A maker of silicon wafers slices 150 mm ingots for sensors and power devices. It needs a multi-wire slurry saw, in which one long steel wire runs to and fro in many parallel turns and carries abrasive through the ingot. One cut lasts a shift or longer and is mostly unattended.

One operator loads the glued ingot and takes out the slices with a small lift trolley. The work must stay held if air or current fails. Nobody may reach the wire while it runs, and a broken wire must stop the saw. The parts that guide the wire wear, and must be changed from the operator's side. The slurry is silicon carbide in oil, 1.6 kg a litre, and must stay at a steady temperature. It has to be kept out of bearings and drives.

About 30 saws a year are wanted. The maker is a machine builder with machining, grinding, sheet-metal and welding shops. It can also buy castings, forgings, extrusions, mouldings, gears, coatings, and standard drives and controls.

| Subject | Target or limit |
|---|---|
| Ingot | 150 mm across, flat 57.5 mm, up to 250 mm long |
| Slices | 0.8 mm thick, at least 200 a cut |
| Wire | 0.16 mm brass-plated steel |
| Wire speed and tension | at least 500 m/min and 25 N |
| Wire on board | at least 50 km |
| Slurry in the tank | at least 60 l |
| Floor, doors shut, with all auxiliary units | 4.5 x 3.0 m |
| Clear height, with the exhaust connection | 3.2 m |
| Mass, filled | 7500 kg |
| Supplies | 400 V, three phases, 50 Hz, fused at 63 A; air at 6 bar; round exhaust duct of 160 mm |
| Hall | 18 to 30 °C |

**Design reasoning**

**What 245 turns of wire do together**

A slice of 0.8 mm plus a kerf of about 0.2 mm asks for wires 1 mm apart. Over a 250 mm ingot that gives 245 slices and leaves a 2.5 mm end piece on each side. I size everything for 30 N in the wire, so that 25 N is easy to hold.

The wire needs rollers to form its web. With two rollers of 145 mm, the return run lies 145 mm under the cutting run. At the end of the stroke the ingot's lowest point is about 160 mm under it, so the slices would hit the return run. Three rollers on a circle of radius 225 mm open up the middle, and a fourth would only add a spindle. Each roller turns the wire by 120°, so it carries 245 x 30 N x √3 = 12.7 kN.

A roller held at one end only would be quick to change. But its load would sit 212 mm in front of the front bearings, with the tail bearing 284 mm behind them. The front pair would then carry 12.7 x (1 + 212/284) = 22 kN. With a bearing at the outer end as well, the front pair carries about 6 kN and the outer bearing 6.7 kN. I take the second support. An outboard plate joins the three outer bearings. The three roller loads point to the centre and cancel inside the plate, so its two 70 mm tie bars are spared them.

The rollers still have to come out forward. Each core sits between two tapers, 70 to 56 mm over 35 mm, drawn together by one M16 bolt. The half angle of 11.3° is too steep to stick. The spindle's pilot reaches past the roller's middle and carries it while the bolt is out. The cores are C45, ground in both tapers, with 5 mm of polyurethane cast on. The grooves are turned after casting, and can be turned again when they wear.

One motor per roller would leave three speeds to keep equal, with any difference going into the wire. A sun gear of 72 teeth drives three gears of 78 instead, module 3, which fits the 225 mm radius exactly. At 1320 rpm the wire runs at 600 m/min.

**Rocking without losing the wire**

With a still web, every wire would bear on the full 150 mm at the ingot's middle. If the web rocks by ±7°, a straight wire bears on one flank at a time, about 75 mm. I could rock the work, but its pivot would have to follow the cut. I rock the roller head, and the feed stays a plain vertical slide. The drum turns in a crossed roller ring on the back of the frame's front wall. A worm on a wheel of 210 teeth moves it. The lead angle is 2.9°, so the web can hardly drive the worm back.

The wire climbs to its first and last rollers at 20°. When the head has rocked away, about 10° of wrap is left, and the wire stays in its groove.

**Lowering and holding the ingot**

Lifting the head would mean moving several times the mass of the slide and work, so the ingot comes down. The wire must pass from 61 mm under the ingot into its glue beam, which takes 204 mm with the rocking. I choose a stroke of 220 mm. The lower limit switch acts 2 mm before its end, which leaves 14 mm for the bow of the wires. A bow of 5° would take up to 195 mm x tan 5° = 17 mm, so the feed has to slow down near the end. Straight wires would then be 18 mm deep in the 25 mm beam, and never reach the mounting block.

At a bow of 5° on each side, the wires push up with 2 x 245 x 30 N x sin 5° = 1.3 kN. A 32 x 5 ball screw and two size 30 rails are ample, with the drive rated at 7 kN. The motor has a brake.

The block slides into a dovetail in the table. Bolts would hold it, but the operator would need tools among the slurry. An air cylinder swings an arm against the block instead, and 10° ramps at both ends wedge it up against the table. Check valves in the cylinder's ports keep the arm shut without air or current, but they may leak. Half of the work's 16 kg rests on the arm, and without friction it would push the arm open with 80 N x 40 mm = 3.2 N m. That is 67 N at the rod, or about 75 N with the rod's own weight. So a spring in the cylinder draws the rod in with 300 N, and makes the cylinder 20 mm longer. With the arm open it pulls with 640 N, and 5 bar push against it with 1.56 kN. But if a check valve leaks while the arm is open, the spring shuts it by itself, with up to 640 N x 48 mm / 104 mm = 300 N at its tip, and could crush a finger at the block's handle. So the operator has to hold the release button with one hand until the other has left the handle, which nothing enforces yet. This hazard stays open: the arm needs a catch that holds it open, which isn't in the model yet. Table, stop and arm are 42CrMo4, nitrided against the grit.

**Wire in, wire out**

Each reel holds a pack 180 mm wide, from 110 to 150 mm across. At 82% filling that is 60 km. Tension could come from a dead weight, but its inertia would show at every reversal. I use an arm on a torque-controlled servo. Two runs of 30 N at 120 mm need 7.2 N m, and the motor gives 9.55 N m continuously. A traverser lays the wire on each reel. Two insulated bars beside the web sense a loose end.

**Iron, sheet and grit**

The frame is one GJL-300 casting with 60 mm walls. A welded frame would be lighter, but the mass limit leaves room for iron, which damps better and needs no long seams. At 30 a year a foam pattern saves core boxes for the many windows and shelves. Drum, gear cover and saddle are cast in the same way. The shape must leave machined pads standing proud, and fillets in the hollows.

The front wall parts the wet room from the drives. A V-ring, a grease room and a lip seal close the drum. The spindles have gap seals that blow air outward. Pan, partitions and tank are 304 sheet, laser-cut, folded or rolled, and welded. The pan's rim lies 27 mm under the lowest roller, so rollers and outboard plate pass over it. Two slits of 1.5 x 259 mm are each sized to lay 30 l/min on the web at 1.3 m/s.

The tank stands partly under the electrical cabinet, which saves floor, and stands on castors, to roll away once it has been pumped out and its plugs and hoses are off. But the spill tray's rim is in the way. Full, the tank holds up to 75 l x 1.6 kg/l = 120 kg of slurry, and with 10 l left under the pumps it still weighs about 110 kg. A lift over the rim could crush a hand or foot. Rolling the tank out safely is missed so far: it needs a ramp, whose slope and room under the tank's bottom have to be worked out, and which may lengthen the tray. A bought cooling set and a tube exchanger are meant to take the cutting heat. Motors, bearings, slides, pumps, valves and controls are bought too.

**Order of building**

The frame is stood on its mounts. Ring, drum and worm wheel go in from the rear, and the spindles from the front. Gears, cover and motor follow, then the worm. Next come the feed, the reels, the wire guides and the cable rack. Pan and partitions go in before the rollers, which then enter as they will at every change. The hood's fixed parts and the cabinet follow. The leads in the wet room are laid before the hood doors are hung. Then come the units on top of the frame, the tank and the chiller. The cabinet doors and service doors go on last, when the wiring behind them is laid.

**Against the brief**

- Ingot: 150 x 250 mm fits. Cutting right through it needs a bow of less than 14 mm at the end, which is to be tested.
- Slices: met in number, 245. Their thickness depends on the kerf and is to be tested.
- Wire: met, 0.16 mm brass-plated steel in grooves 0.35 mm deep.
- Wire speed and tension: met by calculation, 600 m/min and 30 N.
- Wire on board: met, about 60 km on a full reel.
- Slurry: met, 75 l.
- Floor: met, about 3.95 x 2.5 m. Height: met, 2.86 m at the duct.
- Mass: estimated at 6590 kg filled; to be weighed.
- Supplies: 28 kW draws about 45 A at a power factor of 0.9, inside 63 A. The air is set to 5 bar, and the duct is 160 mm. Met.
- Steady slurry temperature, in the hall's 18 to 30 °C: not shown yet. The heat from wire and pumps has to be set against what exchanger and cooling set can carry off, and then to be tested over a full cut.
- Guarding: met in layout for the cut, as two locks on each hood door open only at standstill. Letting the wire creep with the doors open would need a safe enabling circuit and its own risk assessment, and the brief lets nobody reach a running wire. So the station inside the hood has buttons for clamp, release and stop only. One of the console's four buttons, outside the hood, lets the wire creep while it is held, and the safety relay gives the drives torque only with all four locks shut. Threading a new web is missed so far: how it is done when the wire moves only behind locked doors has to be worked out, and it may take longer. The stop on a broken wire is to be tested.
- Work held without air or current: met by calculation, and to be tested with the air off. The check valves may leak, but the spring alone pulls with 300 N where about 75 N are needed, and the feed motor has its brake.
- Loading by one operator: met in layout; the block comes out forward onto the trolley's fork, and the ingot passes the guard's 200 mm gap 11 mm above its sill. The clamp arm still needs its catch.
- Slurry kept out of bearings and drives: to be tested.
- Changes from the front: met for rollers, pulleys and reels. The rollers pass over the pan's rim, one nut frees a reel, and the pulleys stand in front of the wall.
- A cut of a shift or longer, mostly unattended: open. Sensors watch air, slurry flow and wire, but how long wire and grit last has to be worked out and tried.

Some weak spots remain. The worm wheel has no throat, so its contact is small, and the worm passes on only about half of the motor's power. Its tooth load and wear are still to be calculated. The gap seals depend on the air that comes with the oil mist, as I have drawn no purge line of their own. If that flow proves too small, they need one. The hood doors are heavy, and their sag at the locks must be measured. The far lower service door opens only 105°, because the oil cooler stands in its way.

**What comes next**

The model that follows has no means of threading a new web yet, no catch for the clamp arm, and no ramp for the tank. Five steps hold up its release:

1. Try the clamp's spring with the air off.
2. Work out the threading with the doors locked whenever the wire creeps, and try it out.
3. Work out the ramp's slope, and how it is laid under the tank.
4. Design the clamp arm's catch.
5. Calculate the slurry's heat, the life of wire and grit in a cut, the worm's tooth load and the air flow through the gap seals.

design.py (build123d, millimetres) builds the pieces and their assembly, and ends with product, the parts list, where each made piece names the folder of its shop programs. Its other words: bodies: what moves as one, the first standing still; joins: how the copies of a body hold; joints: a tree, each at 0 in the pose drawn; stops: copies that meet at the end of a range; loops: pins that close a linkage; couples: gears, screws, belts and cables; cables: drawn only; order: each copy with the way it comes from, and how far; show: about six seconds of the product at work; yearly: how many are made in a year; spec: the ratings, loads, sizes and flows of such a product; drives: what moves each axis; tools: tool points with their payload; harnesses: wires and cables with their ends, holds and runs, cut to length; fills: oil, gas, sand, potting or vacuum in a vessel, not drawn. Part 1 of 13:

FILE: design.py
"""Multi-wire slurry saw for 150 mm ingots, with its slurry tank, water chiller and spindle oil cooler."""
import math
from collections import namedtuple
from functools import cache, partial
from itertools import chain, product as product_of, repeat

from build123d import *


# x = 0 is the wet face of the frame's front wall, y = 0 the middle of the machine. The operator stands at -x.
O, X, Y, Z = Vector(), Vector(1, 0, 0), Vector(0, 1, 0), Vector(0, 0, 1)
NEAR, FAR = SIDES = (-1, 1)  # supply side and take-up side
SHEET = 2
HALF_INCH, HALF_INCH_PITCH, EIGHTH_INCH, EIGHTH_INCH_PITCH = 20.96, 1.814, 9.73, 0.907  # G1/2 and G1/8
K5, N7, PRESS = 0.01, 0.02, 0.03  # interference of inner rings, outer rings, and pins and hubs
CAP_GAP = 0.8  # under the flange of a bearing cap, so that its spigot clamps the outer rings whatever their width
SNUG, PIN_PLAY, SLIP, PILOT_PLAY = 0.02, 0.03, 0.04, 0.1  # clearance of keyed hubs, pins, spigots and the large pilots
DRILL_POINT = 0.3  # of the diameter, at 118 degrees

# Frame
FRAME_L, FRAME_HALF, FRAME_BOTTOM, FRAME_TOP = 930, 780, 160, 2280
FRONT_WALL, SIDE_WALL, REAR_WALL, DECK, RIB, RIB_EDGE = 60, 60, 60, 60, 40, 330
BACK_PAD, CAST_FILLET, SPOT_FACE = 70, 20, 3  # machined pads behind the front wall
RIBS_Z, FOOT_RIB_Y, RAIL_RIB_EDGE = (400, 1560), 400, 190
SIDE_WINDOW_X, SIDE_WINDOWS_Z = (90, 840), ((250, 1160), (1280, 2190))
REAR_WINDOW_HALF, REAR_WINDOWS_Z, WINDOW_R = 700, ((235, 1450), (1560, 2190)), 40
SHELF_Z, SHELF_Y, SHELF_PAD = 1280, 590, 10
DECK_HOLE, LEAD_HOLE, DRAIN_HOLE, NOZZLE_HOLE = 40, 22, 64, 36
FEET = [(x, side * 600) for x in (110, 760) for side in SIDES]
MOUNT_H, MOUNT_STUD, LEG_D, MOUNT_SEAT, MOUNT_NUT_Z = 63, 24, 140, 60, FRAME_BOTTOM + DECK + 3
EYE_THREAD, EYE_PITCH, EYE_SHANK, EYE_BOSS, EYE_BOSS_D = 36, 4, 54, 15, 84
EYES = [(x, side * 725, FRAME_TOP + EYE_BOSS) for x in (64, FRAME_L - 64) for side in SIDES]

# Cable rack in the drive room, and what else cables are tied to
LANE_PITCH, TIE_SLOT, LUG_T = 32, (5, 8), 1.5  # a bundle lies between two slots; room for a cable lug under its screw or nut
RACK_X, RACK_Y, RACK_HALF, RACK_T, RACK_RIM, RACK_FOLD, RACK_WINDOW = (610, 790), 570, 660, 3, 18, 25, (136, 130)
CHUTE_L = FRAME_L - BACK_PAD  # from the front wall to the cabinet; two more chutes are the rack's upper sides
RACK_DECKS = BOTTOM_DECK, MIDDLE_DECK, TOP_DECK = 300, SHELF_Z + RACK_T + SHEET, SHELF_Z + RACK_T + 2 * SHEET + CHUTE_L  # the faces of its three trays
RACK_ROOT, RACK_HEIGHT = {-1: MIDDLE_DECK - SHEET, 1: MIDDLE_DECK}, {-1: MIDDLE_DECK - SHEET - BOTTOM_DECK, 1: CHUTE_L}  # of its lower and upper sides
TRAY_TIE_PITCH, SIDE_TIE_PITCH = 125, 140
TIE_ARM_X, TIE_ARM_W, TIE_ARM_ROWS = (260, RACK_X[0]), 84, (280, 420, 560)
TIE_ARMS_Y = {BOTTOM_DECK: 280, MIDDLE_DECK: 544, TOP_DECK: 296}
TIE_BRACKET_W, TIE_BRACKET_L, TIE_BRACKET_FOOT, TIE_BRACKET_ROW, TIE_BRACKET_HOLES = 148, 90, 55, 78, ((-20, 20), (-15, -42))
TIE_MOUNT_W, TIE_MOUNT_H, TIE_MOUNT_HOLE = 28, 6, 14

# Service doors and rear panel
DOOR_X, DOOR_H, DOOR_DEPTH, DOORS_Z = (40, 885), 1020, 20, (195, 1225)
DOOR_PIN, DOOR_HINGES_Z = (892, 787), (65, 903)
DOOR_SCREW_X, DOOR_SCREWS_Z = 57, (17, DOOR_H - 17)
GASKET_T, GASKET_GAP, DOOR_GASKET_W, CABINET_GASKET_W = 4.5, 3, 8, 12  # foam
PANEL_HALF, PANEL_Z, PANEL_FACE = 738, (200, 808), FRAME_L + SHEET
LUBRICATORS = [(-685, 440), (488, 482)]  # y and z of the body's top
LUBE_PUMPS = [(-565, 450), (612, 490)]  # y and z of the deck
REGULATOR, BULKHEAD, MANIFOLD_L = (367, 607), (-510, 640), 80
BULKHEAD_IN, BULKHEAD_OUT, BULKHEAD_BORE, BULKHEAD_SEAT = 30, 25, 22, 3
PANEL_GROMMETS, BLANK_PLATE = [(308, 615), (507, 270), (-173, 281), (-630, 262)], (-486, 268)
SPARE_HOLES = (225, 245), (253, 291)

# Hood
HOOD_SIDE, HOOD_CORNER, HOOD_BEND, HOOD_Z = 790, -605, 8, (165, 2290)
HOOD_FRONT, HOOD_FACET, HOOD_FOLD_SHORT = -660, 480, 70
HOOD_PIN, HOOD_HINGES_Z = (-1.5, 790), (270, 818, 1283, 2140)
HOOD_TUBE, HOOD_TUBE_WALL, HOOD_RAIL_BEND, HOOD_RAILS_Z = 40, 2, 120, (256, 2200)  # each door's closed frame of box tube
STILE_W, STILE_BACK, STILE_Z = 80, -48, (HOOD_RAILS_Z[0] + HOOD_TUBE / 2, HOOD_RAILS_Z[1] - HOOD_TUBE / 2)
WINDOW_Y, WINDOW_Z, WINDOW_CORNER, PANE_T, PANE_GAP, GLAZING_LIP = (110, 440), (980, 1900), 40, 5, 6, 5
HOOD_SEAL_X, HOOD_SEAL_LIP, HOOD_SEAL_Z = (-80, -62), 730, (HOOD_Z[0] + 61, HOOD_Z[1] - 48)
GRIP_Y, GRIP_Z, GRIP_SPAN = 54, 1200, 200
ROOF_Z, ROOF_FOLD, INTERLOCK_Y = 2286, 40, 200
LATCH_X, LATCH_D, LATCH_LIFT, LATCH_PLAY, TONGUE_T = 14, 10, 12, 2, 10  # bolt and tongue of a guard lock
DRIP_TRAY_Z = HOOD_Z[0] + 3
TRAY_LEGS, TRAY_COCK = [(-595, side * 440) for side in SIDES], (-480, 0, DRIP_TRAY_Z)
TOWER, TOWER_POLE, TOWER_LAMP = (-532, -250, ROOF_Z), 164, 34

# Rocking head
HEAD_Z, ROLLER_CIRCLE, ROLLER_ANGLES, ROCK = 965, 225, (30, 150, 270), 7
ROLLER_D, COAT, COAT_MARGIN, ROLLER_X = 145, 5, 5, (-500, -200)
GROOVES_X, GROOVE_PITCH, GROOVE_DEPTH = (-485, -215), 1, 0.35
WEB_X = {NEAR: -235, FAR: -480}  # first and last turn of the wire
WEB_LOAD = 12700  # N on each roller from 245 turns at 30 N
TAPER_BIG, TAPER_SMALL, TAPER_L, SLINGER_D, CORE_BORE, DRAW_THREAD = 70, 56, 35, 98, 55, 16
DRUM_D, DRUM_FACE, DRUM_FLANGE, DRUM_RIM, DRUM_FRONT, DRUM_WALL = 660, -140, (126, 156), 828, 40, 30
PILOT_H, COVER_D, WHEEL_BORE, COVER_FLANGE, COVER_H, COVER_ROOM, MOTOR_BOSS, PORT_BOSS = 5, 744, 764, 22, 88, 70, 260, 44
RING_BORE, RING_RACE, RING_D, RING_INNER_PCD, RING_OUTER_PCD, RING_STEP = 672, 744, 816, 698, 790, 10
SLEEVE_D, SLEEVE_FACE, SPINDLE_BEARING_X, TAIL_BEARING_X = 130, -160, (-156, -120), (136, 156)
SLEEVE_BORE, SLEEVE_LEAD, CAP_RECESS, NUT_ROOM, TAIL_FLOAT, JACKET_X, SLEEVE_SEALS_X = 80, 1.5, 2, -95, 2, (-112, -30), (-124, -18)
SLEEVE_FRONT, SLEEVE_STEP, SLEEVE_CORD = SLEEVE_D + 2 * SLEEVE_LEAD, -42, 4  # the bore is wider until past the oil drillings, so that the rear O-ring passes them untouched
SLEEVE_LANDS = (SLEEVE_FRONT, SLEEVE_D)
OIL_BORE, PORT_BORE, PORT_SEAL_D, OIL_X, PLUG_THREAD, PLUG_DEPTH, PLUG_SEAT, FINE_PITCH = 10, 12.5, 19, -80, 12, 14, 24, 1.5
OUTBOARD_X, OUTBOARD_BEARING_X, ARBOR_END = (-555, -507), (-552, -524), -567
OUTBOARD_FLOAT = 1  # each way: the spindle alone locates its roller
DRAW_BOLT_L, DRAW_BOLT_THREAD = 200, 44  # ISO 4014
SPINDLE_TIP, SPINDLE_PILOT = -400, CORE_BORE - 0.4  # the pilot reaches past the roller's middle, and carries it while the draw bolt is out
TIE_REACH = TAPER_L + 2  # the outboard plate rides on the tie bars' spigots before the arbors enter their tapers
GREASE_X, GREASE_THREAD = -519, 6  # grease is pressed in between bearing and seal, and leaves under the lip
Ring = namedtuple("Ring", "bore outside")
SPINDLE_RING, TAIL_RING, OUTBOARD_RING, WORM_RING, REEL_RING, PULLEY_RING = Ring(60, 95), Ring(50, 90), Ring(40, 80), Ring(30, 62), Ring(50, 90), Ring(12, 32)
HUB_SEAL, REEL_SEAL, SEAL_W = Ring(50, 68), Ring(60, 80), 8
TIE_CIRCLE, TIE_ANGLES, TIE_D, TIE_SPIGOTS, OUTBOARD_RIM, OUTBOARD_HOLE = 265, (210, 330), 70, (40, 50), 68, 180
CAP_FLOOR, CAP_ROOMS = OUTBOARD_X[0] - 32, ((40, OUTBOARD_X[0] - 14), (68, OUTBOARD_BEARING_X[0] - OUTBOARD_FLOAT))
GEAR_MODULE, SUN_TEETH, SPINDLE_TEETH, GEAR_X, GEAR_BORE = 3, 72, 78, (166, 196), 45
GEAR_BACKLASH, GEAR_KEY, GEAR_KEYWAY, SUN_X, MAIN_MOTOR_X = 0.15, 14, GEAR_BORE / 2 + 3.8, (GEAR_X[0] - 2, GEAR_X[1] + 2), 275
SPINDLE_KEY, KEY_L, KEY_SEAT = 176, 32, GEAR_BORE / 2 - 5.5  # a key's middle and length, and the floor of its slot
WORM_MODULE, WHEEL_TEETH, WORM_D, WHEEL_X = 4, 210, 80, (156, 186)
WORM_LEAD, WORM_RISE, WORM_BACKLASH = math.pi * WORM_MODULE, math.atan(WORM_MODULE / WORM_D), 0.3
WORM_AT = (sum(WHEEL_X) / 2, (WORM_MODULE * WHEEL_TEETH + WORM_D) / 2, HEAD_Z)
WORM_SPAN, WORM_TAIL, ROCK_MOTOR_REACH, BRACKET_T, SPIGOT_DEPTH, COUPLING_WAY = 140, 213, 290, 22, 8, 72
WORM_HALF, WORM_BLOCK_W, WORM_SLOT, WORM_GUARD_R = 40, 30, 4, 52
WORM_BEARING_Z, WORM_FLOAT, WORM_THREAD_END = (2, 25.8), 1, 39  # from each block's face: the upper bearing is clamped and takes the thrust, the lower floats
WORM_BLOCK_D, WORM_BLOCK_BORE, RETAINER_T = 80, 54, 6
OIL_TRAY_X, OIL_TRAY_Y, OIL_TRAY_Z, OIL_TRAY_H, OIL_TRAY_LIP = (95, 300), (-60, 545), RIBS_Z[0] + RIB / 2, 30, 15  # on the lower rib, under worm and wheel
BOW_AT, BOW_L, BOW_EXIT, BOW_WAY, SOCKET_THREAD = Vector(-110, 164, DRUM_FACE), 340, Vector(70, 274, DRUM_FLANGE[1]), 14, 22  # wire bow sensor; the way of the head's three leads, and the M22 x 1.5 of their panel socket
PROBE_SPIGOT, PROBE_DEPTH, PROBE_PLUG, PROBE_EAR, PROBE_FLANGE, PROBE_LEAD = 16, 24, 58, 22, 8, 4  # the foot of bow sensor and break bars
BREAK_BARS_AT, BREAK_BAR_L = [Vector(side * 148, -137, DRUM_FACE) for side in SIDES], 355  # 8 mm outside the two lower runs of the web
CATCH_TRAY_HALF, CATCH_TRAY_Y, CATCH_TRAY_L = 135, (-60, 10), 360
DRUM_SUNK, DRUM_DRAINS, V_RING_D = 13, [Vector(side * 100, -265, DRUM_FLANGE[1]) for side in SIDES], 708

# Feed and work clamp, drawn at the top of the stroke
STROKE, RAIL_Y, RAIL_SEAT, RAIL_Z, RAIL_PITCH = 220, 130, -45, (1490, 2050), 80
CARRIAGES_Z, SADDLE_X, SADDLE_Z, SADDLE_HALF = (1785, 1975), (-120, -90), (1720, 2027), 175
RAM_X, RAM_HALF, LUG_Z = (-410, -235), 65, (1970, 2010)
FEED_X, FEED_LEAD, FEED_SHOULDER, FEED_THREAD = -55, 5, 2035, 340
FEED_BRACKET_Z, SUPPORT_SEAT, REDUCER_L = (2042, 2203), 2067, 127
LEDGE_Z, LEDGE_HALF, LEDGE_DEPTH, APRON_GAP, WAY_COVER_TOP = (1370, 1400), 200, 135, 8, SADDLE_Z[0] - STROKE - 5
UPPER_APRON_Z, TOP_COVER_Z, TOP_COVER_GAP = (SADDLE_Z[0] - 30, SADDLE_Z[1] + 250), (SADDLE_Z[1] + 10, ROOF_Z - SHEET), APRON_GAP + 2 * SHEET + 3
WAY_VENT = (185, 2180)  # the extractor draws clean air in here and out through the covers' laps; the saddle's oil tube passes too
TABLE_X, TABLE_HALF, TABLE_Z, TABLE_BEVEL, FOOT_T = (-495, -220), 90, (1397, 1445), 6, 25
RAIL_W, CARRIAGE_W, GUIDE_EDGE, LEDGE_BEVEL, SENSOR_THREAD, SENSOR_NUT_H = 28, 60, 4, 4, 18, 4
FEED_NUT_D, SUPPORT_SPIGOT, REDUCER_SPIGOT, BRACKET_TOP = 50, 63, 80, 18
FOOT_X, FOOT_HALF, LUG_HALF, LUG_END, APRON_SEAT_H = (RAM_X[0] - 15, TABLE_X[1]), TABLE_HALF + 8, 45, -15, 15
BLOCK_X, BLOCK_Z, DOVETAIL_W, DOVETAIL_H, DOVETAIL_ANGLE, DOVETAIL_PLAY = (-500, -222), (1380, 1415), 80, 20, 60, 0.15
RAMP_Z, RAMP_L, RAMP_ANGLE, BLOCK_STEP, STOP_LIP_HALF = 1402, 7, 10, 10, 25
MOUTH_L, MOUTH_FLARE, BLOCK_NOSE = 40, 4, 3  # the table's dovetail opens toward its mouth, and the block's nose is bevelled
BLOCK_HALF, FORK_GROOVE_Z, FORK_GROOVE = DOVETAIL_W / 2 - 1, (1384, 1390), 6  # for the tines of the lift trolley's loading fork
BLOCK_HANDLE_X, BLOCK_HANDLE_HALF, BLOCK_HANDLE_Z, BLOCK_HANDLE_BAR = (-585, BLOCK_X[0] + BLOCK_STEP), 60, (1381, 1393), 12
INGOT_D, INGOT_FLAT, INGOT_X, BEAM_T = 150, 57.5, (-482.5, -232.5), 25  # wafer 150 with its primary flat
INGOT_Z = BLOCK_Z[0] - BEAM_T - math.sqrt(INGOT_D**2 - INGOT_FLAT**2) / 2
CLAMP_PIVOT, CLAMP_TAIL, CLAMP_SWING, CLAMP_T, PIN_D = Vector(-515, 0, 1504), 54, 55, 16, 10
EAR_HALF, EAR_R, CLAMP_SLOT = 20, 16, CLAMP_T + 0.4
CLAMP_PIN = CLAMP_PIVOT + Vector(CLAMP_TAIL, 0, 0).rotate(Axis.Y, -CLAMP_SWING / 2)
CLAMP_STROKE = 2 * (CLAMP_PIN.Z - CLAMP_PIVOT.Z)
CYLINDER_PIN, CYLINDER_PORTS, CYLINDER_PORT_Y = Vector(CLAMP_PIN.X, 0, 1790), (-38, -188), 64

# Wire path, the same on both sides
WIRE_D, PULLEY_R, PULLEY_PLANE = 0.16, 50, 17
RIM, RIM_HALF, RIM_VEE, RIM_FLOOR = Ring(88, 108), 5, 60, 0.8
PULLEY_SEAT, HUB_LIP, HUB_LIP_H = PULLEY_RING.outside - N7, Ring(30, 34), 1
RIM_GROOVE = (RIM.outside + WIRE_D) / 2 - PULLEY_R
REEL_Y, REEL_Z, REEL_D, BARREL_D, PACK_D, PACK_X, REEL_FLANGE = 625, 800, 220, 110, 150, (-415, -235), 25
REEL_SEAT, REEL_NOSE, REEL_BEARING_X = PACK_X[1] + REEL_FLANGE, -170, (-166, -126)
CONE_D, CONE_L, CONE_ANGLE, REEL_GAP = 80, 16, 30, 1.5  # a reel sits on two cones in its flanges, too steep to stick, and touches nothing else
REEL_CAP_FACE, REEL_CAP_LIP, REEL_FRONT, TURNTABLE_X = REEL_NOSE - 12, 4, PACK_X[0] - REEL_FLANGE, (REEL_SEAT - CONE_L, REEL_SEAT + 22)
REEL_SPRING, REEL_SPRING_T, REEL_SPRING_X = Ring(41, 80), 3, (REEL_FRONT - 14, REEL_FRONT - 10)
REEL_BORE, REEL_ARBOR, REEL_THREAD, REEL_TIP, REEL_THREAD_L = GEAR_BORE, 44, 40, REEL_SPRING_X[0] - 17, 22  # a full pack closes the reel's bore by 0.2
REEL_KEY, REEL_PIN, DOWEL_L = TURNTABLE_X[0] + 18, Vector(80, 0, TURNTABLE_X[1]), 32
HOUSING_D, HOUSING_BORE, COUPLING_ROOM, KEY_WAY, KEY_WAY_D = 128, 80, -60, Vector(27, 0, -35), 20
RISE_X, RISE_Y = -70, REEL_Y + PACK_D / 2  # where the wire climbs to the tension arm
FALL_Y = RISE_Y - 2 * PULLEY_R  # and where it comes down
POST_D, POST_FLAT, FLAT_HALF, POST_SPIGOT, POST_FLANGE, ROD_WAY, WIPER_D, WIPER_W = 30, 10, 26, 20, 10, 33, 40, 7  # its slide alone guides the traverse rod, which passes the wall freely
POST_Y = RISE_Y - PULLEY_PLANE - POST_FLAT
POST_AXLE, AXLE_THREAD, ROD_GRIP = RISE_X - PULLEY_R, 10, 44
TRAVERSE_Z, TRAVERSE = 1370, PACK_X[1] - PACK_X[0]
TRAVERSE_X = sum(PACK_X) / 2 + PULLEY_R
SLIDE_X, SLIDER_X, SLIDER_L, SLIDE_AXIS, SLIDE_H, SLIDER_TOP, SLIDE_LEAD = (85, 470), 250, 80, 31, 44, 56, 5
SLIDE_STROKE, SLIDE_LIMIT, SLIDE_BUFFER, SLIDE_SENSOR_H = TRAVERSE + 30, TRAVERSE + 10, 5, 10  # past each end of the lay: 5 to the limit sensor, 15 to the buffer
ARM_L, ARM_Z, ARM_W, ARM_SWING = 120, 1750, 24, 20
ARM_Y, ARM_X = RISE_Y - PULLEY_R - ARM_L, (RISE_X + PULLEY_PLANE, RISE_X + PULLEY_PLANE + 15)
HUB_FACE, HUB_STEP = ARM_X[1] - 2, 10
STOP_R, STOP_D = 70, 32
Shoulder = namedtuple("Shoulder", "d length thread reach head head_h key")  # ISO 7379
AXLE_SCREW, STOP_SCREW = Shoulder(12, 25, AXLE_THREAD, 16, 18, 9, 6), Shoulder(16, 50, 12, 18, 24, 11, 8)
STOP_ANGLE = ARM_SWING + math.degrees(math.asin((ARM_W + STOP_D) / 2 / STOP_R))
SENSOR_L = POST_Y - POST_FLAT - FALL_Y - PULLEY_PLANE
SENSOR_BODY, SENSOR_PLUG, SENSOR_AIM = SENSOR_L - 14, Vector(36, 0, -24), 45  # it measures along the middle of the wire's quarter turn
BAR_DROP, BAR_L, BAR_THREAD, BAR_STUD, TOMMY_HOLE = 40, 470, 16, 30, 6.6
ENTRY_ANGLE = 20  # the wire climbs to its first and last roller, and still wraps it by 10 degrees when the head has rocked away
ENTRY_WAY, ENTRY_AXIS = (way.rotate(Axis.X, -ENTRY_ANGLE) for way in (-Y, Z))  # of the far wire and its pulley
ENTRY_TOUCH = Vector(0, 0, HEAD_Z) + Y.rotate(Axis.X, ROLLER_ANGLES[0]) * ROLLER_CIRCLE + ENTRY_AXIS * ROLLER_D / 2
ENTRY_CORNER = ENTRY_TOUCH + ENTRY_WAY * (FALL_Y - ENTRY_TOUCH.Y) / ENTRY_WAY.Y
ENTRY_PULLEY = ENTRY_CORNER + ENTRY_WAY * PULLEY_R

# Wet room
ROOM_HALF, ROOM_FRONT, PAN_TOP, PAN_KNEE, PAN_LOW, GUARD_TOP, GUARD_T = 400, -600, 640, 570, 495, 1400, 4  # rollers and outboard plate come straight out over the pan's rim
NOZZLE_Y, NOZZLE_Z, NOZZLE_END, NOZZLE_KNEE, NOZZLE_TAIL, NOZZLE_ROOT = 150, 1215, -515, -165, 105, (340, 1330)
PIPE_D, PIPE_WALL, PIPE_THREAD, PIPE_PITCH, PIPE_BEND, PIPE_GRIP = 33.7, 3.2, 33.4, 2.209, 51, 15  # pipe DN 25, NPT 1
DRAIN_D, DRAIN_Y, DRAIN_IN_Z, DRAIN_OUT_Z, DRAIN_HOSE_X = 60.3, -235, 535, 398, (75, 1075)
PAN_END_T, THIN_WALL, PAN_LAP = 3, 2, 25  # partitions and guard hang so far into the pan
PAN_FRONT = ROOM_FRONT - GUARD_T - 1 - PAN_END_T
PARTITION_LIP, WIRE_WINDOW, GUARD_HALF, GUARD_STUD_Z, STUD_NECK, STUD_SPIGOT = 40, (36, 32), ROOM_HALF + 40, 1250, 10, 6
LOADING_GAP = (200, 1200)  # width and sill
GUARD_STUD_Y, KEYHOLE_D, GUARD_LIFT = ROOM_HALF + 17, 22, 45  # lifted so far, the guard clears the pan and its keyholes pass the studs' heads
SLIT_W, SLIT_X = 1.5, (WEB_X[FAR] - 7, WEB_X[NEAR] + 7)  # 30 l/min leave each slit as one curtain, at 1.3 m/s
STRAINER_D, STRAINER_L, STRAINER_SLOT, STRAINER_SLEEVE, STRAINER_LUG, FLOW_SENSOR_L = 66, 300, 1, 40, (65, 25), 70
STATION_AT, STATION_BOX, STATION_STOP = (-540, -ROOM_HALF - SHEET, 1480), (230, 74, 60), X * 192
PAN_GASKET_T, PAN_GASKET = 2.5, 2  # free and squeezed
CRADLE_X, CRADLE_HALF, CRADLE_T, LOCK_LEAD_Z = -570, 380, 5, 330  # the cradle's back
PAN_BRACKET_Y, PAN_BRACKET_Z, PAN_BRACKET_H, PAN_BRACKET_TIP, PAN_BRACKET_FOOT = 300, 390, 200, 70, 50
ROOF_LEAD_Z, ROOF_TIES_X, PAN_TIES_X, STATION_TIE = 2180, (-330, -150), (-400, -150), (-250, 1400)  # where leads are tied to the partitions and pan brackets
CLAMP_TUBE_TIES = [((-440, 2000), Z), ((-330, 2120), X), ((-150, 2120), X)]  # x and z on the far partition, and the way of the tubes

# Electrical cabinet
CABINET_X, CABINET_Z, CABINET_T, CABINET_LIP = (FRAME_L, 1353), (810, 2580), 2.5, 25
CABINET_DOOR_X, CABINET_PIN = (CABINET_X[1] + GASKET_GAP, 1380), (CABINET_X[1] + GASKET_GAP / 2, 784)
CABINET_HINGES_Z, LEAF_SCREW_X = [843 + 568 * k for k in range(4)], 1332
SIDE_PORT, SIDE_SOCKET = (1051, 1516), (1122, 1516)
PLATE_X, PLATE_Y, PLATE_Z = (952, 955), (50, 730), (900, 2520)
PLATE_RAILS_Z, PLATE_RAIL_W, PLATE_RAIL_T = (PLATE_Z[0] + 30, PLATE_Z[1] - 30, 1660), 44, 4
ENCODER_WAY, MAINS_WAY = 1390, 2030
CABLE_WAYS_Z = (1295, ENCODER_WAY, MAINS_WAY, 2145)  # through the cabinet's back, between the plates: motors, encoders, mains and signals
CHUTE_Z = MAINS_WAY - 80  # low enough for the mains cable to bend into it from its gland
LOOM_X, LOOM_W, SPINE_Y, SPINE_Z = 1123, 150, (20, 20 + RACK_T), (1245, 1820)  # four lanes in front of the trunks; two upright cable shelves are their spine
LOOM_LANES = [LOOM_X + LANE_PITCH * (k - 1.5) for k in range(4)]
CABLE_SHELF_Y, CABLE_SHELVES_Z, CABLE_SHELF_L, CABLE_SHELF_FOOT, CABLE_SHELF_ARM, CABLE_SHELF_ROWS = -400, (1115, 1570, 2015), 560, 50, 25, range(-260, 261, 40)
GLAND_D, GLAND_BORE, MAINS_D, SMALL_CABLE_D = 20, 7.5, 26, 7.1
FLOOR_GLANDS = [(1000, -545), (1000, 590), (1030, 735), (1080, -735), (1030, -735), (975, 735)]  # oil pumps, oil cooler and its alarm, the chiller's set point and supply
FLOOR_SOCKETS = [(1170, -125 + 40 * k) for k in range(4)]  # for the tank: cooling pump, supply pump, sensors, stirrer
LOCK_Y, LOCK_Z, ISOLATOR = 60, 1750, (210, 1438)
SWITCH_SHAFT, SWITCH_HUB, SWITCH_SOCKET = 10, (20, (95, 115)), (-44, -18)  # the breaker's square shaft and its hub; the socket that takes it, from the door's face
SWITCH_PIN = (6, 40, -29)  # diameter, length and place of the cross pin by which the handle turns the shaft
DOOR_TAB_X, DOOR_TAB_Z = (CABINET_DOOR_X[0] + 2, CABINET_DOOR_X[0] + 6), (LOCK_Z + 100, LOCK_Z + 260)
EARTH_Y, EARTH_Z, EARTH_COLLAR, STRAP_X, STRAP_Y, STRAP_Z = 480, 868, 18, 1270, 700, 1000  # the cabinet's earth stud, and those of the doors' straps
COOLER_Y, COOLER_Z, COOLER_DEPTH = (350, 592), (1400, 1900), 195
COOLER_FILTER, COOLER_FANS, COOLER_FAN_D, RATING_PLATE = ((-96, -20), (18, 330)), [(55, 84), (55, 290)], 122, (707, 877)
TRUNK_L, TRUNK_W, TRUNK_H, TRUNK_SLOT, TRUNK_PITCH, TRUNK_BARB = 600, 60, 80, 15, 25, 0.5
TRUNK_Y, TRUNKS_Z = {NEAR: -420, FAR: 360}, {NEAR: (1200, 1525, 1975), FAR: (1200, 1600, 1925, 2150)}  # each ends at a slot of the upright trunks
UPRIGHT_Y, UPRIGHTS_Z = {side: y + (TRUNK_L + TRUNK_W) / 2 + 2 for side, y in TRUNK_Y.items()}, (1450, 1451 + TRUNK_L)
DIN_RAIL_L, DIN_RAIL_H = 600, 7.5
RAIL_SPOTS = [(TRUNK_Y[FAR], z) for z in (1060, 1335, 1765, 2030, 2300)] + [(TRUNK_Y[NEAR], 1060)]

# On top of the frame
TOP_BOX_X, TOP_BOX_Y, TOP_BOX_H, TOP_BOX_T = (304, 704), (-750, -520), 229, 1.5
LOW_COVER_X, LOW_COVER_Y, LOW_COVER_H = (704, 820), (-705, -555), 80
MIST_FAN_X, MIST_FAN_Y, MIST_FAN_TOP = (278, 650), (-490, -270), 2520
DUCT_AT, DUCT_D, DUCT_Z, FLEX_D, FLEX_BORE = (524, -425), 160, (2680, 2860), 80, 76
ROOF_SPIGOT, FAN_INLET_Z, FAN_OUTLET_Z, DUCT_BRANCH_Z = (-150, -335), 2425, 2375, 2585
TOP_GLANDS = [(235, -170), (260, -60), (340, -130)]  # mains, signal line, compressed air
PENDANT_AT, PENDANT_END, PENDANT_RISE, PENDANT_TUBE = (200, 600, FRAME_TOP), (-760, 925), 2520, 60.3
PIVOT_D, PIVOT_FLOOR, PIVOT_PIN_Z, PIVOT_PIN_D, PIVOT_PIN_L, PUNCH_HOLE = 80, 15, 60, 16, 70, 8
PIVOT_SLOT, PIVOT_SLOT_ENDS, PIVOT_QUARTER = PIVOT_PIN_D + 0.2, (0.1, 50.1), ((X, -Y), (-Y, X))
CONSOLE_W, CONSOLE_DEPTH, CONSOLE_Z, CONSOLE_WAY, SCREEN, PANEL_DEPTH, PANEL_STEP = 460, 130, (1250, 1750), 54, (332, 208), 60, (-110, -50)

# Slurry tank
TANK_AT, TANK_D, LID_D, TANK_Z, LID_Z = (1400, -40), 710, 750, (50, 269.4), (276, 280)
TANK_WALL, RIM_TOP, RIM_BORE, LID_GASKET = 3, TANK_Z[1] + 5, 660, 2
TRAY_X, TRAY_Y, TRAY_H = (950, 2000), (-700, 480), 35
CASTOR_R, CASTOR_TOP, CASTOR_BRACKET_T, CASTOR_TIP, CASTOR_RIB_Y, CASTOR_ANGLES = 420, 75, 4, 455, 20, (45, 135, 225, 315)
HATCH_AT, HATCH_SIZE = (1664, -25), (118, 170, 45)
PUMPS, PUMP_PORT_Z, PUMP_REACH = [((1150, -45), 53), ((1440, 190), 0)], 385, 88  # axis and heading of the outlet
STAND_W, STAND_TOP, STAND_FOOT_T, STAND_EAR, STIRRER_WAY = 120, 440, 4, 20, 40
STAND_FOOT = LID_Z[1] + STAND_FOOT_T - STAND_TOP
PADDLE_SEAT, PADDLE_FLAT, STIRRER_SOCKET, STIRRER_BORE, STIRRER_SHANK = TANK_Z[0] + 25 - STAND_TOP, 7, -40, 15, (20, -50)
STIRRER_FLAT = STIRRER_BORE / 2 - 1
BREATHER_ROOM, BREATHER_SEAM = (70, 108), ((66, 70), (113, 114))
BYPASS_FLATS, BYPASS_HEXAGON, BYPASS_BORES = 35, (0, 8), ((24, 6), (10, 100))
WRAP_D, WRAP_PITCH = 42, 25
OIL_RETURN_AT = (1215, 150)
BREATHER_AT, PROBE_AT, PLUG_AT, RETURN_AT = (1582, -177), (1553, -30), (1651, 85), (1650, -197)
GAUGE_AT, GAUGE_GUARD, GAUGE_WINDOW, LEVEL_SWITCH_AT = (1332, -290), (80, 90, 200), (160, 38), (1425, -292)
JUNCTION_X, JUNCTION_Y, JUNCTION_TOP = (1320, 1440), (-158, -106), 500
JUNCTION_WALL, JUNCTION_POST, JUNCTION_BLOCK_Z, JUNCTION_SIDE_BLOCK = 3, 9, (400, 430), ((1355, 1385), (305, 390))
INLET_X, TEE, NIPPLE, VALVE_L, COUPLER_L, TAIL_L, BARB_D, HOSE_D = 1190, 32, 10, 76, 66, 58, 28, 33

# Water chiller and slurry heat exchanger
CHILLER_X, CHILLER_Y, CHILLER_Z, CHILLER_POST = (2180, 3030), (790, 1430), (230, 1950), 40
SUMP_X, SUMP_Y, SUMP_LID, SUMP_RIM = (2015, 3085), (710, 1445), 6, 35
SUMP_TOP = CHILLER_Z[0] - SUMP_LID - 8
LID_SEAM, FACE_FOLD, BACK_SEAMS = (CHILLER_X[0] - 3, CHILLER_X[0] - 2), 25, (690, 1055)
SUMP_WALLS = [(span[0] + SUMP_RIM - 5, span[1] - SUMP_RIM + 5) for span in (SUMP_X, SUMP_Y)]
SUMP_COCK, COCK_BORE = (2900, SUMP_WALLS[1][1], 30), 15
FILTER_Z, FILTER_T, FILTER_RAIL_W, FLANK_X = (1084, 1707), 5, 23, (CHILLER_X[0] + 14, CHILLER_X[1] - 14)
FLANK_FOLD, FLANK_SCREW_IN, FLANK_SCREWS_Z = 28, 10, (600, 1580)
CHILLER_SHELF, CHILLER_INLETS = 1085, [Vector(x, CHILLER_Y[1], 330) for x in (2870, 2930)]  # set point and supply
SHELF_WAY = Vector(2800, sum(CHILLER_Y) / 2, CHILLER_SHELF)
RISER_X, RISERS = 2114, [(1240, 600), (862, 482)]  # y, and z where it enters the casing
CHILLER_BOX_AT, CHILLER_BOX, BRIDGE_T, BRIDGE_H, CHILLER_EARTH = (2870, 820), (300, 300, 120), 3, 280, (1310, 700)
SERVICE_OPENING, SERVICE_LAP, SERVICE_Z = (450, 680), 28, (660, 1500)  # in the far flank, below and above the shelf
SHELL_AT, SHELL_D, SHELL_Z, LAGGING_D, END_D, END_T = (2655, 580), 273, (890, 1760), 295, 350, 20
WATER_X, WATER_Z, SHELL_TUBE_D, STUB_L, STUB_BARE = 2405, (958, 1700), 25, 135, 40
SHELL_WALL, BAFFLES_Z, COVER_GROOVE, HEADER_ROOM = 4, (1120, 1325, 1530), ((250, 263), (END_T - 4, END_T)), (220, END_T + 10)
SHELL_BOSS_W, SHELL_BOSS_T, SHELL_BOSS_FACE, SHELL_VENT_D = 40, 20, 165, 8
OIL_COOLER_X, OIL_COOLER_Y, OIL_COOLER_Z = (1100, 1500), (1150, 1480), (150, 990)
OIL_TANK_X, OIL_NICHE_Y, OIL_NICHE_TOP, OIL_NICHE_DEPTH = (OIL_COOLER_X[0], 1615), (1215, 1445), 305, 60
OIL_TAILS, OIL_SUCTION, OIL_PIPE_D = [Vector(1565, 1185, 290), Vector(1655, 1410, 200)], Vector(1575, 1360, 280), 26.9  # supply and return; pipe DN 20

# Bought drives: flange square, bolt circle, screw, spigot, its height, flange, shaft, its length, key, body, encoder, power socket, and the height of angled sockets
Servo = namedtuple("Servo", "square bolts screw spigot spigot_h flange shaft reach key body encoder socket elbow")
MAIN_SERVO = Servo(180, 200, 12, 114.3, 3.2, 18, 42, 113, 12, 290, 90, "M40 6", 30)
REEL_SERVO = Servo(180, 200, 12, 114.3, 3.2, 18, 35, 79, 0, 210, 90, "M23 6", 30)
ARM_SERVO = Servo(130, 145, 8, 110, 6, 12, 22, 55, 8, 174, 90, "M23 6", 30)
ROCK_SERVO = ARM_SERVO._replace(key=0, body=156, elbow=0)
FEED_SERVO = Servo(80, 90, 6, 70, 3, 8, 19, 35, 0, 150, 76, "M17 7", 0)
SLIDE_SERVO = Servo(60, 70, 5, 50, 3, 7.5, 14, 30, 0, 80, 56, "M17 6", 0)
SUN_KEYWAY, HUB_KEYWAY = (servo.shaft / 2 + 3.3 for servo in (MAIN_SERVO, ARM_SERVO))  # DIN 6885
# Amplifiers on the near mounting plate: width, height, depth, and the y and z of each
Amplifier = namedtuple("Amplifier", "w h depth spots")
MAIN_AMP = Amplifier(170, 330, 230, [(-600, 2305)])
REEL_AMP = Amplifier(135, 290, 230, [(-410, 2300), (-240, 2300)])
ARM_AMP = Amplifier(80, 180, 180, [(-660, 1790), (-560, 1790), (-460, 1790)])
SMALL_AMP = Amplifier(55, 168, 170, [(-370, 1790), (-290, 1790), (-210, 1790)])
INVERTER = Amplifier(105, 143, 158, [(-340, 1350), (-200, 1350)])

AMPLIFIERS = {"Main amplifier": MAIN_AMP, "Reel amplifier": REEL_AMP, "Arm amplifier": ARM_AMP, "Small amplifier": SMALL_AMP, "Inverter": INVERTER}
AMP_EAR = 14
# Control gear: width, height, depth, poles or plugs, and the rail and y of each copy
Device = namedtuple("Device", "w h depth poles spots")
BREAKER_PITCH, BUSBAR_BREAKERS, LARGE_TERMINALS = 54, 7, 7  # a large terminal is three poles wide
RAIL_GEAR = {"Terminal row": Device(273, 62, 52, 42, [(0, 317), (5, -300)]), "Contactor": Device(55, 114, 130, 3, [(1, 610), (1, 535)]),
             "Breaker": Device(53.4, 85, 68, 3, [(2, ISOLATOR[0] + BREAKER_PITCH * (k + 1)) for k in range(BUSBAR_BREAKERS)] + [(1, 460), (1, 400)]),
             "Sensor terminals": Device(192, 70, 75, 31, [(3, 398)]), "Power supply": Device(150, 125, 128, 15, [(4, 160)]),
             "Controller": Device(220, 100, 75, 11, [(4, 355)]), "Safety relay": Device(165, 100, 115, 11, [(4, 555)])}
END_STOP = Device(9.5, 46, 35, 1, [])
WIRE_LEVEL, BUSBAR_H, FEED_BLOCK_H = 20, 14, 30  # wires enter the gear so far in front of the rail
TRANSFORMER, BOARD, BOARD_SIZE, BOARD_T, BOARD_CORNER, BOARD_TERMINALS = (-580, 1350), (585, 2020), (140, 80), 1.6, 3, ((-44, 33), (0, 33), (44, 33))

# Metric screws: pitch, clearance hole, socket head, key, hexagon across flats, nut height
Metric = namedtuple("Metric", "pitch hole head key flats nut")
METRIC = {3: Metric(0.5, 3.4, 5.5, 2.5, 5.5, 2.4), 4: Metric(0.7, 4.5, 7, 3, 7, 3.2), 5: Metric(0.8, 5.5, 8.5, 4, 8, 4.7),
          6: Metric(1, 6.6, 10, 5, 10, 5.2), 8: Metric(1.25, 9, 13, 6, 13, 6.8), 10: Metric(1.5, 11, 16, 8, 16, 8.4),
          12: Metric(1.75, 13.5, 18, 10, 18, 10.8), 16: Metric(2, 17.5, 24, 14, 24, 14.8),
          20: Metric(2.5, 22, 30, 17, 30, 18), 24: Metric(3, 26, 36, 19, 36, 21.5)}
STANDARDS = {"Screw": "ISO4762", "Button screw": "ISO7380", "Bolt": "ISO4017", "Set screw": "ISO4026", "Nut": "ISO4032"}


# ---------------------------------------------------------------- Features

HERE, ADD, CUT = Location(), Mode.ADD, Mode.SUBTRACT
STANDING, HANGING = (Align.CENTER, Align.CENTER, Align.MIN), (Align.CENTER, Align.CENTER, Align.MAX)


def at(point, way=Z, across=None):
    """The place at a point whose z runs along way and whose x runs along across."""
    way = Vector(way).normalized()
    across = (Y if abs(way.X) > 0.9 else X) if across is None else across
    return Location(Plane(Vector(point), x_dir=across - way * across.dot(way), z_dir=way))


def spot(place, point=(0, 0, 0)):
    """Where a point of a placed piece lies."""
    return (place * Pos(Vector(point))).position


def heading(place, way=Z):
    return spot(place, way) - spot(place)


def polar(radius, angle, z=0):
    return Vector(radius * math.cos(math.radians(angle)), radius * math.sin(math.radians(angle)), z)


def circle_of(diameter, count, z=0, start=0):
    return [polar(diameter / 2, start + 360 * k / count, z) for k in range(count)]


def both(half, middle=0):
    return middle - half, middle + half


def on_side(side, vector):
    """A point or direction of the far side, for either side."""
    return Vector(vector.X, side * vector.Y, vector.Z)


def mid(span):
    return sum(span) / 2


def size(span):
    return abs(span[1] - span[0])


def inset(span, by):
    return span[0] + by, span[1] - by


def corners(us, vs):
    return [(us[0], vs[0]), (us[1], vs[0]), (us[1], vs[1]), (us[0], vs[1])]


def block(xs, ys, zs, mode=ADD, r=0, along=Axis.Z):
    """A box between three pairs of faces; r rounds its edges along one axis."""
    box = Solid.make_box(size(xs), size(ys), size(zs), Plane((min(xs), min(ys), min(zs))))
    add(box.fillet(r, box.edges().filter_by(along)) if r else box, mode=mode)


def hollow(xs, ys, zs, r):
    """A room in a casting, with all its corners filleted."""
    box = Solid.make_box(size(xs), size(ys), size(zs), Plane((min(xs), min(ys), min(zs))))
    add(box.fillet(r, box.edges()), mode=CUT)


def boss(points, way, d, length, mode=ADD):
    """A cylinder from each point along way."""
    with Locations(*[at(p, way) for p in points]):
        Cylinder(d / 2, length, align=STANDING, mode=mode)


def domes(points, way, d, height):
    """Round heads of screws, rivets and plugs on a bought unit."""
    for point in points:
        turned([(0, 0), (d, 0), (d, 0.3 * height), (0.8 * d, 0.7 * height), (0.4 * d, height), (0, height)], at(point, way))


def drill(points, way, d, depth):
    boss(points, way, d, depth, CUT)


def hexagon(flats, zs, mode=ADD, place=HERE):
    with BuildSketch(Plane(place).offset(min(zs))) as section:
        RegularPolygon(flats / 2, 6, major_radius=False)
    extrude(section.sketch, size(zs), mode=mode)


def revolved(profile):
    """Revolves corners given as (diameter, z) about the z axis."""
    profile = [p for p, before in zip(profile, [None, *profile]) if p != before]
    return Solid.revolve(Face(Wire.make_polygon([(d / 2, 0, z) for d, z in profile])), 360, Axis.Z)


def turned(profile, place=HERE, mode=ADD):
    add(place * revolved(profile), mode=mode)


def stepped(start, steps):
    """Corners of steps (diameter, up to z) and tapers (diameter, diameter, up to z)."""
    profile = []
    for *ds, end in steps:
        profile += [(ds[0], start), (ds[-1], end)]
        start = end
    return profile


def broken(profile, by):
    """Chamfers the edge of each shoulder of a shaft, or, with a negative size, of a bore."""
    found = profile[:1]
    for (before, _), (d, z), (after, _) in zip(profile, profile[1:], profile[2:]):
        if after == d and (d - 2 * by - before) * by > 0:
            found += [(d - 2 * by, z), (d, z + abs(by))]
        elif before == d and (d - 2 * by - after) * by > 0:
            found += [(d, z - abs(by)), (d - 2 * by, z)]
        else:
            found.append((d, z))
    return found + profile[-1:]


def shaft(start, *steps, place=HERE, lead=0.5, edge=0):
    """A stepped round along z with a lead-in chamfer at both ends; edge chamfers the shoulders."""
    (d0, z0), *between, (d1, z1) = broken(stepped(start, steps), edge)
    first = [(d0 - 2 * lead, z0), (d0, z0 + lead)] if len(steps[0]) == 2 else [(d0, z0)]
    last = [(d1, z1 - lead), (d1 - 2 * lead, z1)] if len(steps[-1]) == 2 else [(d1, z1)]
    turned([(0, z0), *first, *between, *last, (0, z1)], place)


def bore(start, *steps, place=HERE, leads=(0, 0), edge=0):
    """A stepped bore along z; leads are the chamfers at its two mouths."""
    (d0, z0), *between, (d1, z1) = broken(stepped(start, steps), -edge)
    turned([(0, z0), (d0 + 2 * leads[0], z0), (d0, z0 + leads[0]), *between, (d1, z1 - leads[1]), (d1 + 2 * leads[1], z1), (0, z1)], place, CUT)


def groove(ds, zs, place=HERE):
    """A recess between two diameters: for a seal, or for a threading tool or grinding wheel to run out in."""
    turned(corners(ds, zs), place, CUT)


def blind_thread(d, depth, pitch=None):
    """A tapped hole along z; the core hole goes three pitches deeper and ends in the drill's point."""
    pitch = pitch or METRIC[d].pitch
    core, floor = round(d - pitch, 1) if d <= 13 else round(4 * (d - pitch)) / 4, depth + 3 * pitch
    return revolved([(0, 0), *stepped(0, [(d, depth), (core, floor)]), (0, floor + DRILL_POINT * core)])


def tapped(points, way, d, depth, pitch=None):
    add([at(p, way) * blind_thread(d, depth, pitch) for p in points], mode=CUT)


def bends(points, radius):
    """Start, middle and end of the bend at each corner of a polyline, each with the direction there."""
    points, found = [Vector(p) for p in points], []
    for a, b, c in zip(points, points[1:], points[2:]):
        u, v = (b - a).normalized(), (c - b).normalized()
        half = math.radians(u.get_angle(v)) / 2
        back, rise = radius * math.tan(half), radius / math.cos(half) - radius
        found.append([(b - u * back, u), (b + (v - u).normalized() * rise, (u + v).normalized()), (b + v * back, v)])
    return [[(points[0], (points[1] - points[0]).normalized())], *found, [(points[-1], (points[-1] - points[-2]).normalized())]]


def track(points, radius, shift=0, normal=Z):
    """Lines and arcs along a polyline with rounded corners, shifted sideways in the plane square to normal."""
    knots = [[p + normal.cross(way) * shift for p, way in bend] for bend in bends(points, radius)]
    edges = []
    for before, bend in zip(knots, knots[1:]):
        if (bend[0] - before[-1]).length > 1e-4:
            edges.append(Edge.make_line(before[-1], bend[0]))
        if len(bend) == 3:
            edges.append(Edge.make_three_point_arc(*bend))
    return edges


def folded(points, t, run, radius=None):
    """Sheet bent along a polyline (its middle line) and drawn out by the vector run; the inside radius is t unless given."""
    left, right = (track(points, (radius or t) + t / 2, shift, run.normalized()) for shift in both(t / 2))
    ends = [Edge.make_line(left[0] @ 0, right[0] @ 0), Edge.make_line(left[-1] @ 1, right[-1] @ 1)]
    add(Solid.extrude(Face(Wire([*left, *right, *ends])), run))


def flanged(outline, t, heights, place=HERE):
    """A sheet on z = 0 with its edges folded up, radius t. The outline is the outside, anticlockwise; one height an edge, 0 for none."""
    points = [Vector(*p, 0) for p in outline]
    heights = heights if isinstance(heights, tuple) else (heights,) * len(points)
    ways = [(b - a).normalized() for a, b in zip(points, points[1:] + points[:1])]
    backs = [2 * t * bool(h) for h in heights]
    flat = [p + (ways[k] * backs[k - 1] - ways[k - 1] * backs[k]) / ways[k - 1].cross(ways[k]).Z for k, p in enumerate(points)]
    gaps = [t / 2 * bool(heights[k - 1] and heights[k] and ways[k - 1].get_angle(ways[k]) < 45) for k in range(len(points))]  # a slit between flanges at a blunt corner
    ears = [max(t * math.tan(math.radians(ways[k - 1].get_angle(ways[k])) / 2) - 0.2, 0) * bool(heights[k - 1] and heights[k]) for k in range(len(points))]
    with BuildPart() as sheet:
        extrude(Face(Wire.make_polygon(flat)), t, dir=Z)
        for k, (a, b) in enumerate(zip(flat, flat[1:] + flat[:1])):
            if heights[k]:
                a, b = a + ways[k] * gaps[k], b - ways[k] * gaps[(k + 1) % len(points)]
                out, after = ways[k].cross(Z), ears[(k + 1) % len(points)]
                folded([a + Z * t / 2, a + out * 1.5 * t + Z * t / 2, a + out * 1.5 * t + Z * heights[k]], t, b - a)
                with Locations(at(a + out * 2 * t - ways[k] * ears[k] + Z * 3 * t, Z, ways[k])):  # closes the corners above the relief
                    Box((b - a).length + ears[k] + after, t, heights[k] - 3 * t, align=Align.MIN)
    add(place * sheet.part)


def tube(points, d, wall=0, radius=PIPE_BEND):
    """Tube, or rod if it has no wall, bent along a polyline."""
    path = Wire(track(points, radius))
    with BuildSketch(Plane(Vector(points[0]), z_dir=Vector(points[1]) - Vector(points[0]))) as section:
        Circle(d / 2)
        if wall:
            Circle(d / 2 - wall, mode=CUT)
    sweep(section.sketch, path)


def ends_of(path):
    return path[:2], path[:-3:-1]


def pipe_ends(*ends):
    """The die cuts pipe down to the size of its thread; each end is given with the next point along the pipe."""
    for end, inner in ends:
        groove((PIPE_THREAD, PIPE_D + 1), (-1, PIPE_GRIP + 1), at(end, inner - end))


def gear_outline(module, teeth, start=0, backlash=GEAR_BACKLASH):
    """Involute teeth, 20 degrees, with the middle of a tooth at the angle start."""
    pitch = module * teeth / 2
    base, involute = pitch * math.cos(math.radians(20)), lambda a: math.tan(a) - a
    radii = (pitch - 1.25 * module, pitch, pitch + module)
    halves = [math.degrees((math.pi * module / 2 - backlash) / 2 / pitch + involute(math.radians(20)) - involute(math.acos(base / r))) for r in radii]
    flanks = [[polar(r, start + 360 * k / teeth + hand * h) for r, h in zip(radii, halves)][::-hand] for k in range(teeth) for hand in (-1, 1)]
    return Wire([e for a, b in zip(flanks, flanks[1:] + flanks[:1]) for e in (Edge.make_three_point_arc(*a), Edge.make_line(a[-1], b[0]))])


def mirrored(piece):
    """The same piece for the other side of the machine."""
    with BuildPart() as other:
        add(piece)
        mirror(about=Plane.XZ, mode=Mode.REPLACE)
    return other.part


def ring(outside, inside, zs, lead=0.3):
    with BuildPart() as piece:
        shaft(zs[0], (outside, zs[1]), lead=lead)
        bore(zs[0], (inside, zs[1]))
    return piece.part


def tie_slots(points, along, normal, lanes=1):
    """A row of slots through a sheet at each point: one on each side of every lane."""
    with Locations(*[at(p, normal, along.cross(normal)) for p in points]), GridLocations(LANE_PITCH if lanes > 1 else LANE_PITCH / 2, 0, lanes + 1, 1):
        Box(*TIE_SLOT, 12, mode=CUT)


def xyz(point):
    return [round(value, 4) + 0.0 for value in point]


def thread(male, d, pitch, start, end):
    return {"male": male, "d": d, "pitch": pitch, "from": xyz(start), "to": xyz(end)}


def put(names, *moves, **more):
    """A step in the order of assembly; the moves lead from the place outward."""
    step = {"put": [names] if isinstance(names, str) else names, **more}
    if len(moves) == 1:
        return {**step, "from": xyz(moves[0].normalized()), "travel": round(moves[0].length, 1)}
    return {**step, "path": [xyz(move) for move in moves]} if moves else step


class Screws:
    """Like screws of one joint. Their heads bear at points, and their shanks run along way through grip mm of clearance.
    The pattern is repeated at each place in on. A piece gets its holes in the pattern's own frame, or seen from its place."""

    stock = {}

    def __init__(self, kind, d, length, points, way, grip, on=(HERE,), nuts=False):
        self.d, self.length, self.grip, self.metric = d, length, grip, METRIC[d]
        self.depth = length - grip + math.ceil(2 * self.metric.pitch)
        self.own = [at(p, -way) for p in points]
        self.placed = [[place * p for p in self.own] for place in on]
        self.screws = [self.take(f"{kind} M{d}x{length}", row) for row in self.placed]
        self.nuts = [self.take(f"Nut M{d}", [p * at(-Z * grip, -Z) for p in row]) if nuts else [] for row in self.placed]

    def take(self, name, places):
        taken = self.stock.setdefault(name, [])
        taken += places
        return [f"{name}-{k + 1}" for k in range(len(taken) - len(places), len(taken))]

    def seen_from(self, place):
        return self.own if place is None else [place.inverse() * p for row in self.placed for p in row]

    def cut(self, place, d, start, end):
        with Locations(*[p * Pos(0, 0, -start) for p in self.seen_from(place)]):
            Cylinder(d / 2, end - start, align=HANGING, mode=CUT)

    def clear(self, place=None, sunk=0):
        self.cut(place, self.metric.hole, 0, self.grip)
        if sunk:
            self.cut(place, self.metric.head + (1 if self.d < 8 else 2), -sunk, 0)

    def tap(self, place=None, through=0):
        self.cut(place, self.d, self.grip, self.grip + (through or self.depth))

    def blind_threads(self, place=None):
        hole = at(-Z * self.grip, -Z) * blind_thread(self.d, self.depth)
        return [p * hole for p in self.seen_from(place)]

    def tap_blind(self, place=None):
        add(self.blind_threads(place), mode=CUT)

    def threads(self, place=None, rows=1):
        """The tapped holes of a bought part."""
        places = self.seen_from(place)[:rows * len(self.own)]
        return [thread(False, self.d, self.metric.pitch, spot(p, -Z * self.grip), spot(p, -Z * (self.length + 1))) for p in places]

    def names(self, *rows):
        return [name for k in rows or range(len(self.placed)) for name in self.screws[k] + self.nuts[k]]

    def steps(self, *rows, singly=False, further=0):
        """Their steps in the order of assembly; singly where they stand round something, further where they lie deep."""
        found = []
        for k in rows or range(len(self.placed)):
            out = heading(self.placed[k][0])
            found += [put(names, out * (self.length + 2 + further - min(self.grip, 0))) for names in (self.screws[k] if singly else [self.screws[k]])]
            if self.nuts[k]:
                found.append(put(self.nuts[k], -out * (self.length - self.grip + 2)))
        return found


def stator_length(servo):
    return servo.body - 0.3 * servo.encoder


def motor_screws(servo, length, places):
    return Screws("Screw", servo.screw, length, circle_of(servo.bolts, 4, -servo.flange, 45), Z, servo.flange, places)


# ---------------------------------------------------------------- Places

# Whatever turns about x is drawn along its own z, which is the machine's x.
HEAD = at((0, 0, HEAD_Z), X)
ROLLERS = [HEAD * Rot(0, 0, a) * Pos(ROLLER_CIRCLE, 0) for a in ROLLER_ANGLES]
SLEEVES = [HEAD * Pos(polar(ROLLER_CIRCLE, a)) for a in ROLLER_ANGLES]
TIES = [HEAD * Rot(0, 0, a) * Pos(TIE_CIRCLE, 0) for a in TIE_ANGLES]
OUTBOARD_CORNERS = [polar(ROLLER_CIRCLE if a in ROLLER_ANGLES else TIE_CIRCLE, a) for a in sorted(ROLLER_ANGLES + TIE_ANGLES)]
GREASE_PORTS = [at(polar(ROLLER_CIRCLE, a, GREASE_X) + way * OUTBOARD_RIM, way) for a, way in zip(ROLLER_ANGLES, (Y, Y, -Y))]
MAIN_MOTOR = at((MAIN_MOTOR_X, 0, HEAD_Z), -X, -Y)
OIL_SIDE, OIL_TOP, _ = polar(ROLLER_CIRCLE, ROLLER_ANGLES[0])
OIL_PORTS = [Vector(*p, DRUM_FLANGE[1] + COVER_H + 12) for p in ((OIL_SIDE, -190), (150, -ROLLER_CIRCLE))]  # cooling oil in and out
MIST_PORT = Vector(0, GEAR_MODULE * (SUN_TEETH + 2) / 2 + 8, MAIN_MOTOR_X)
MIST_LANCE = HEAD * Pos(MIST_PORT)
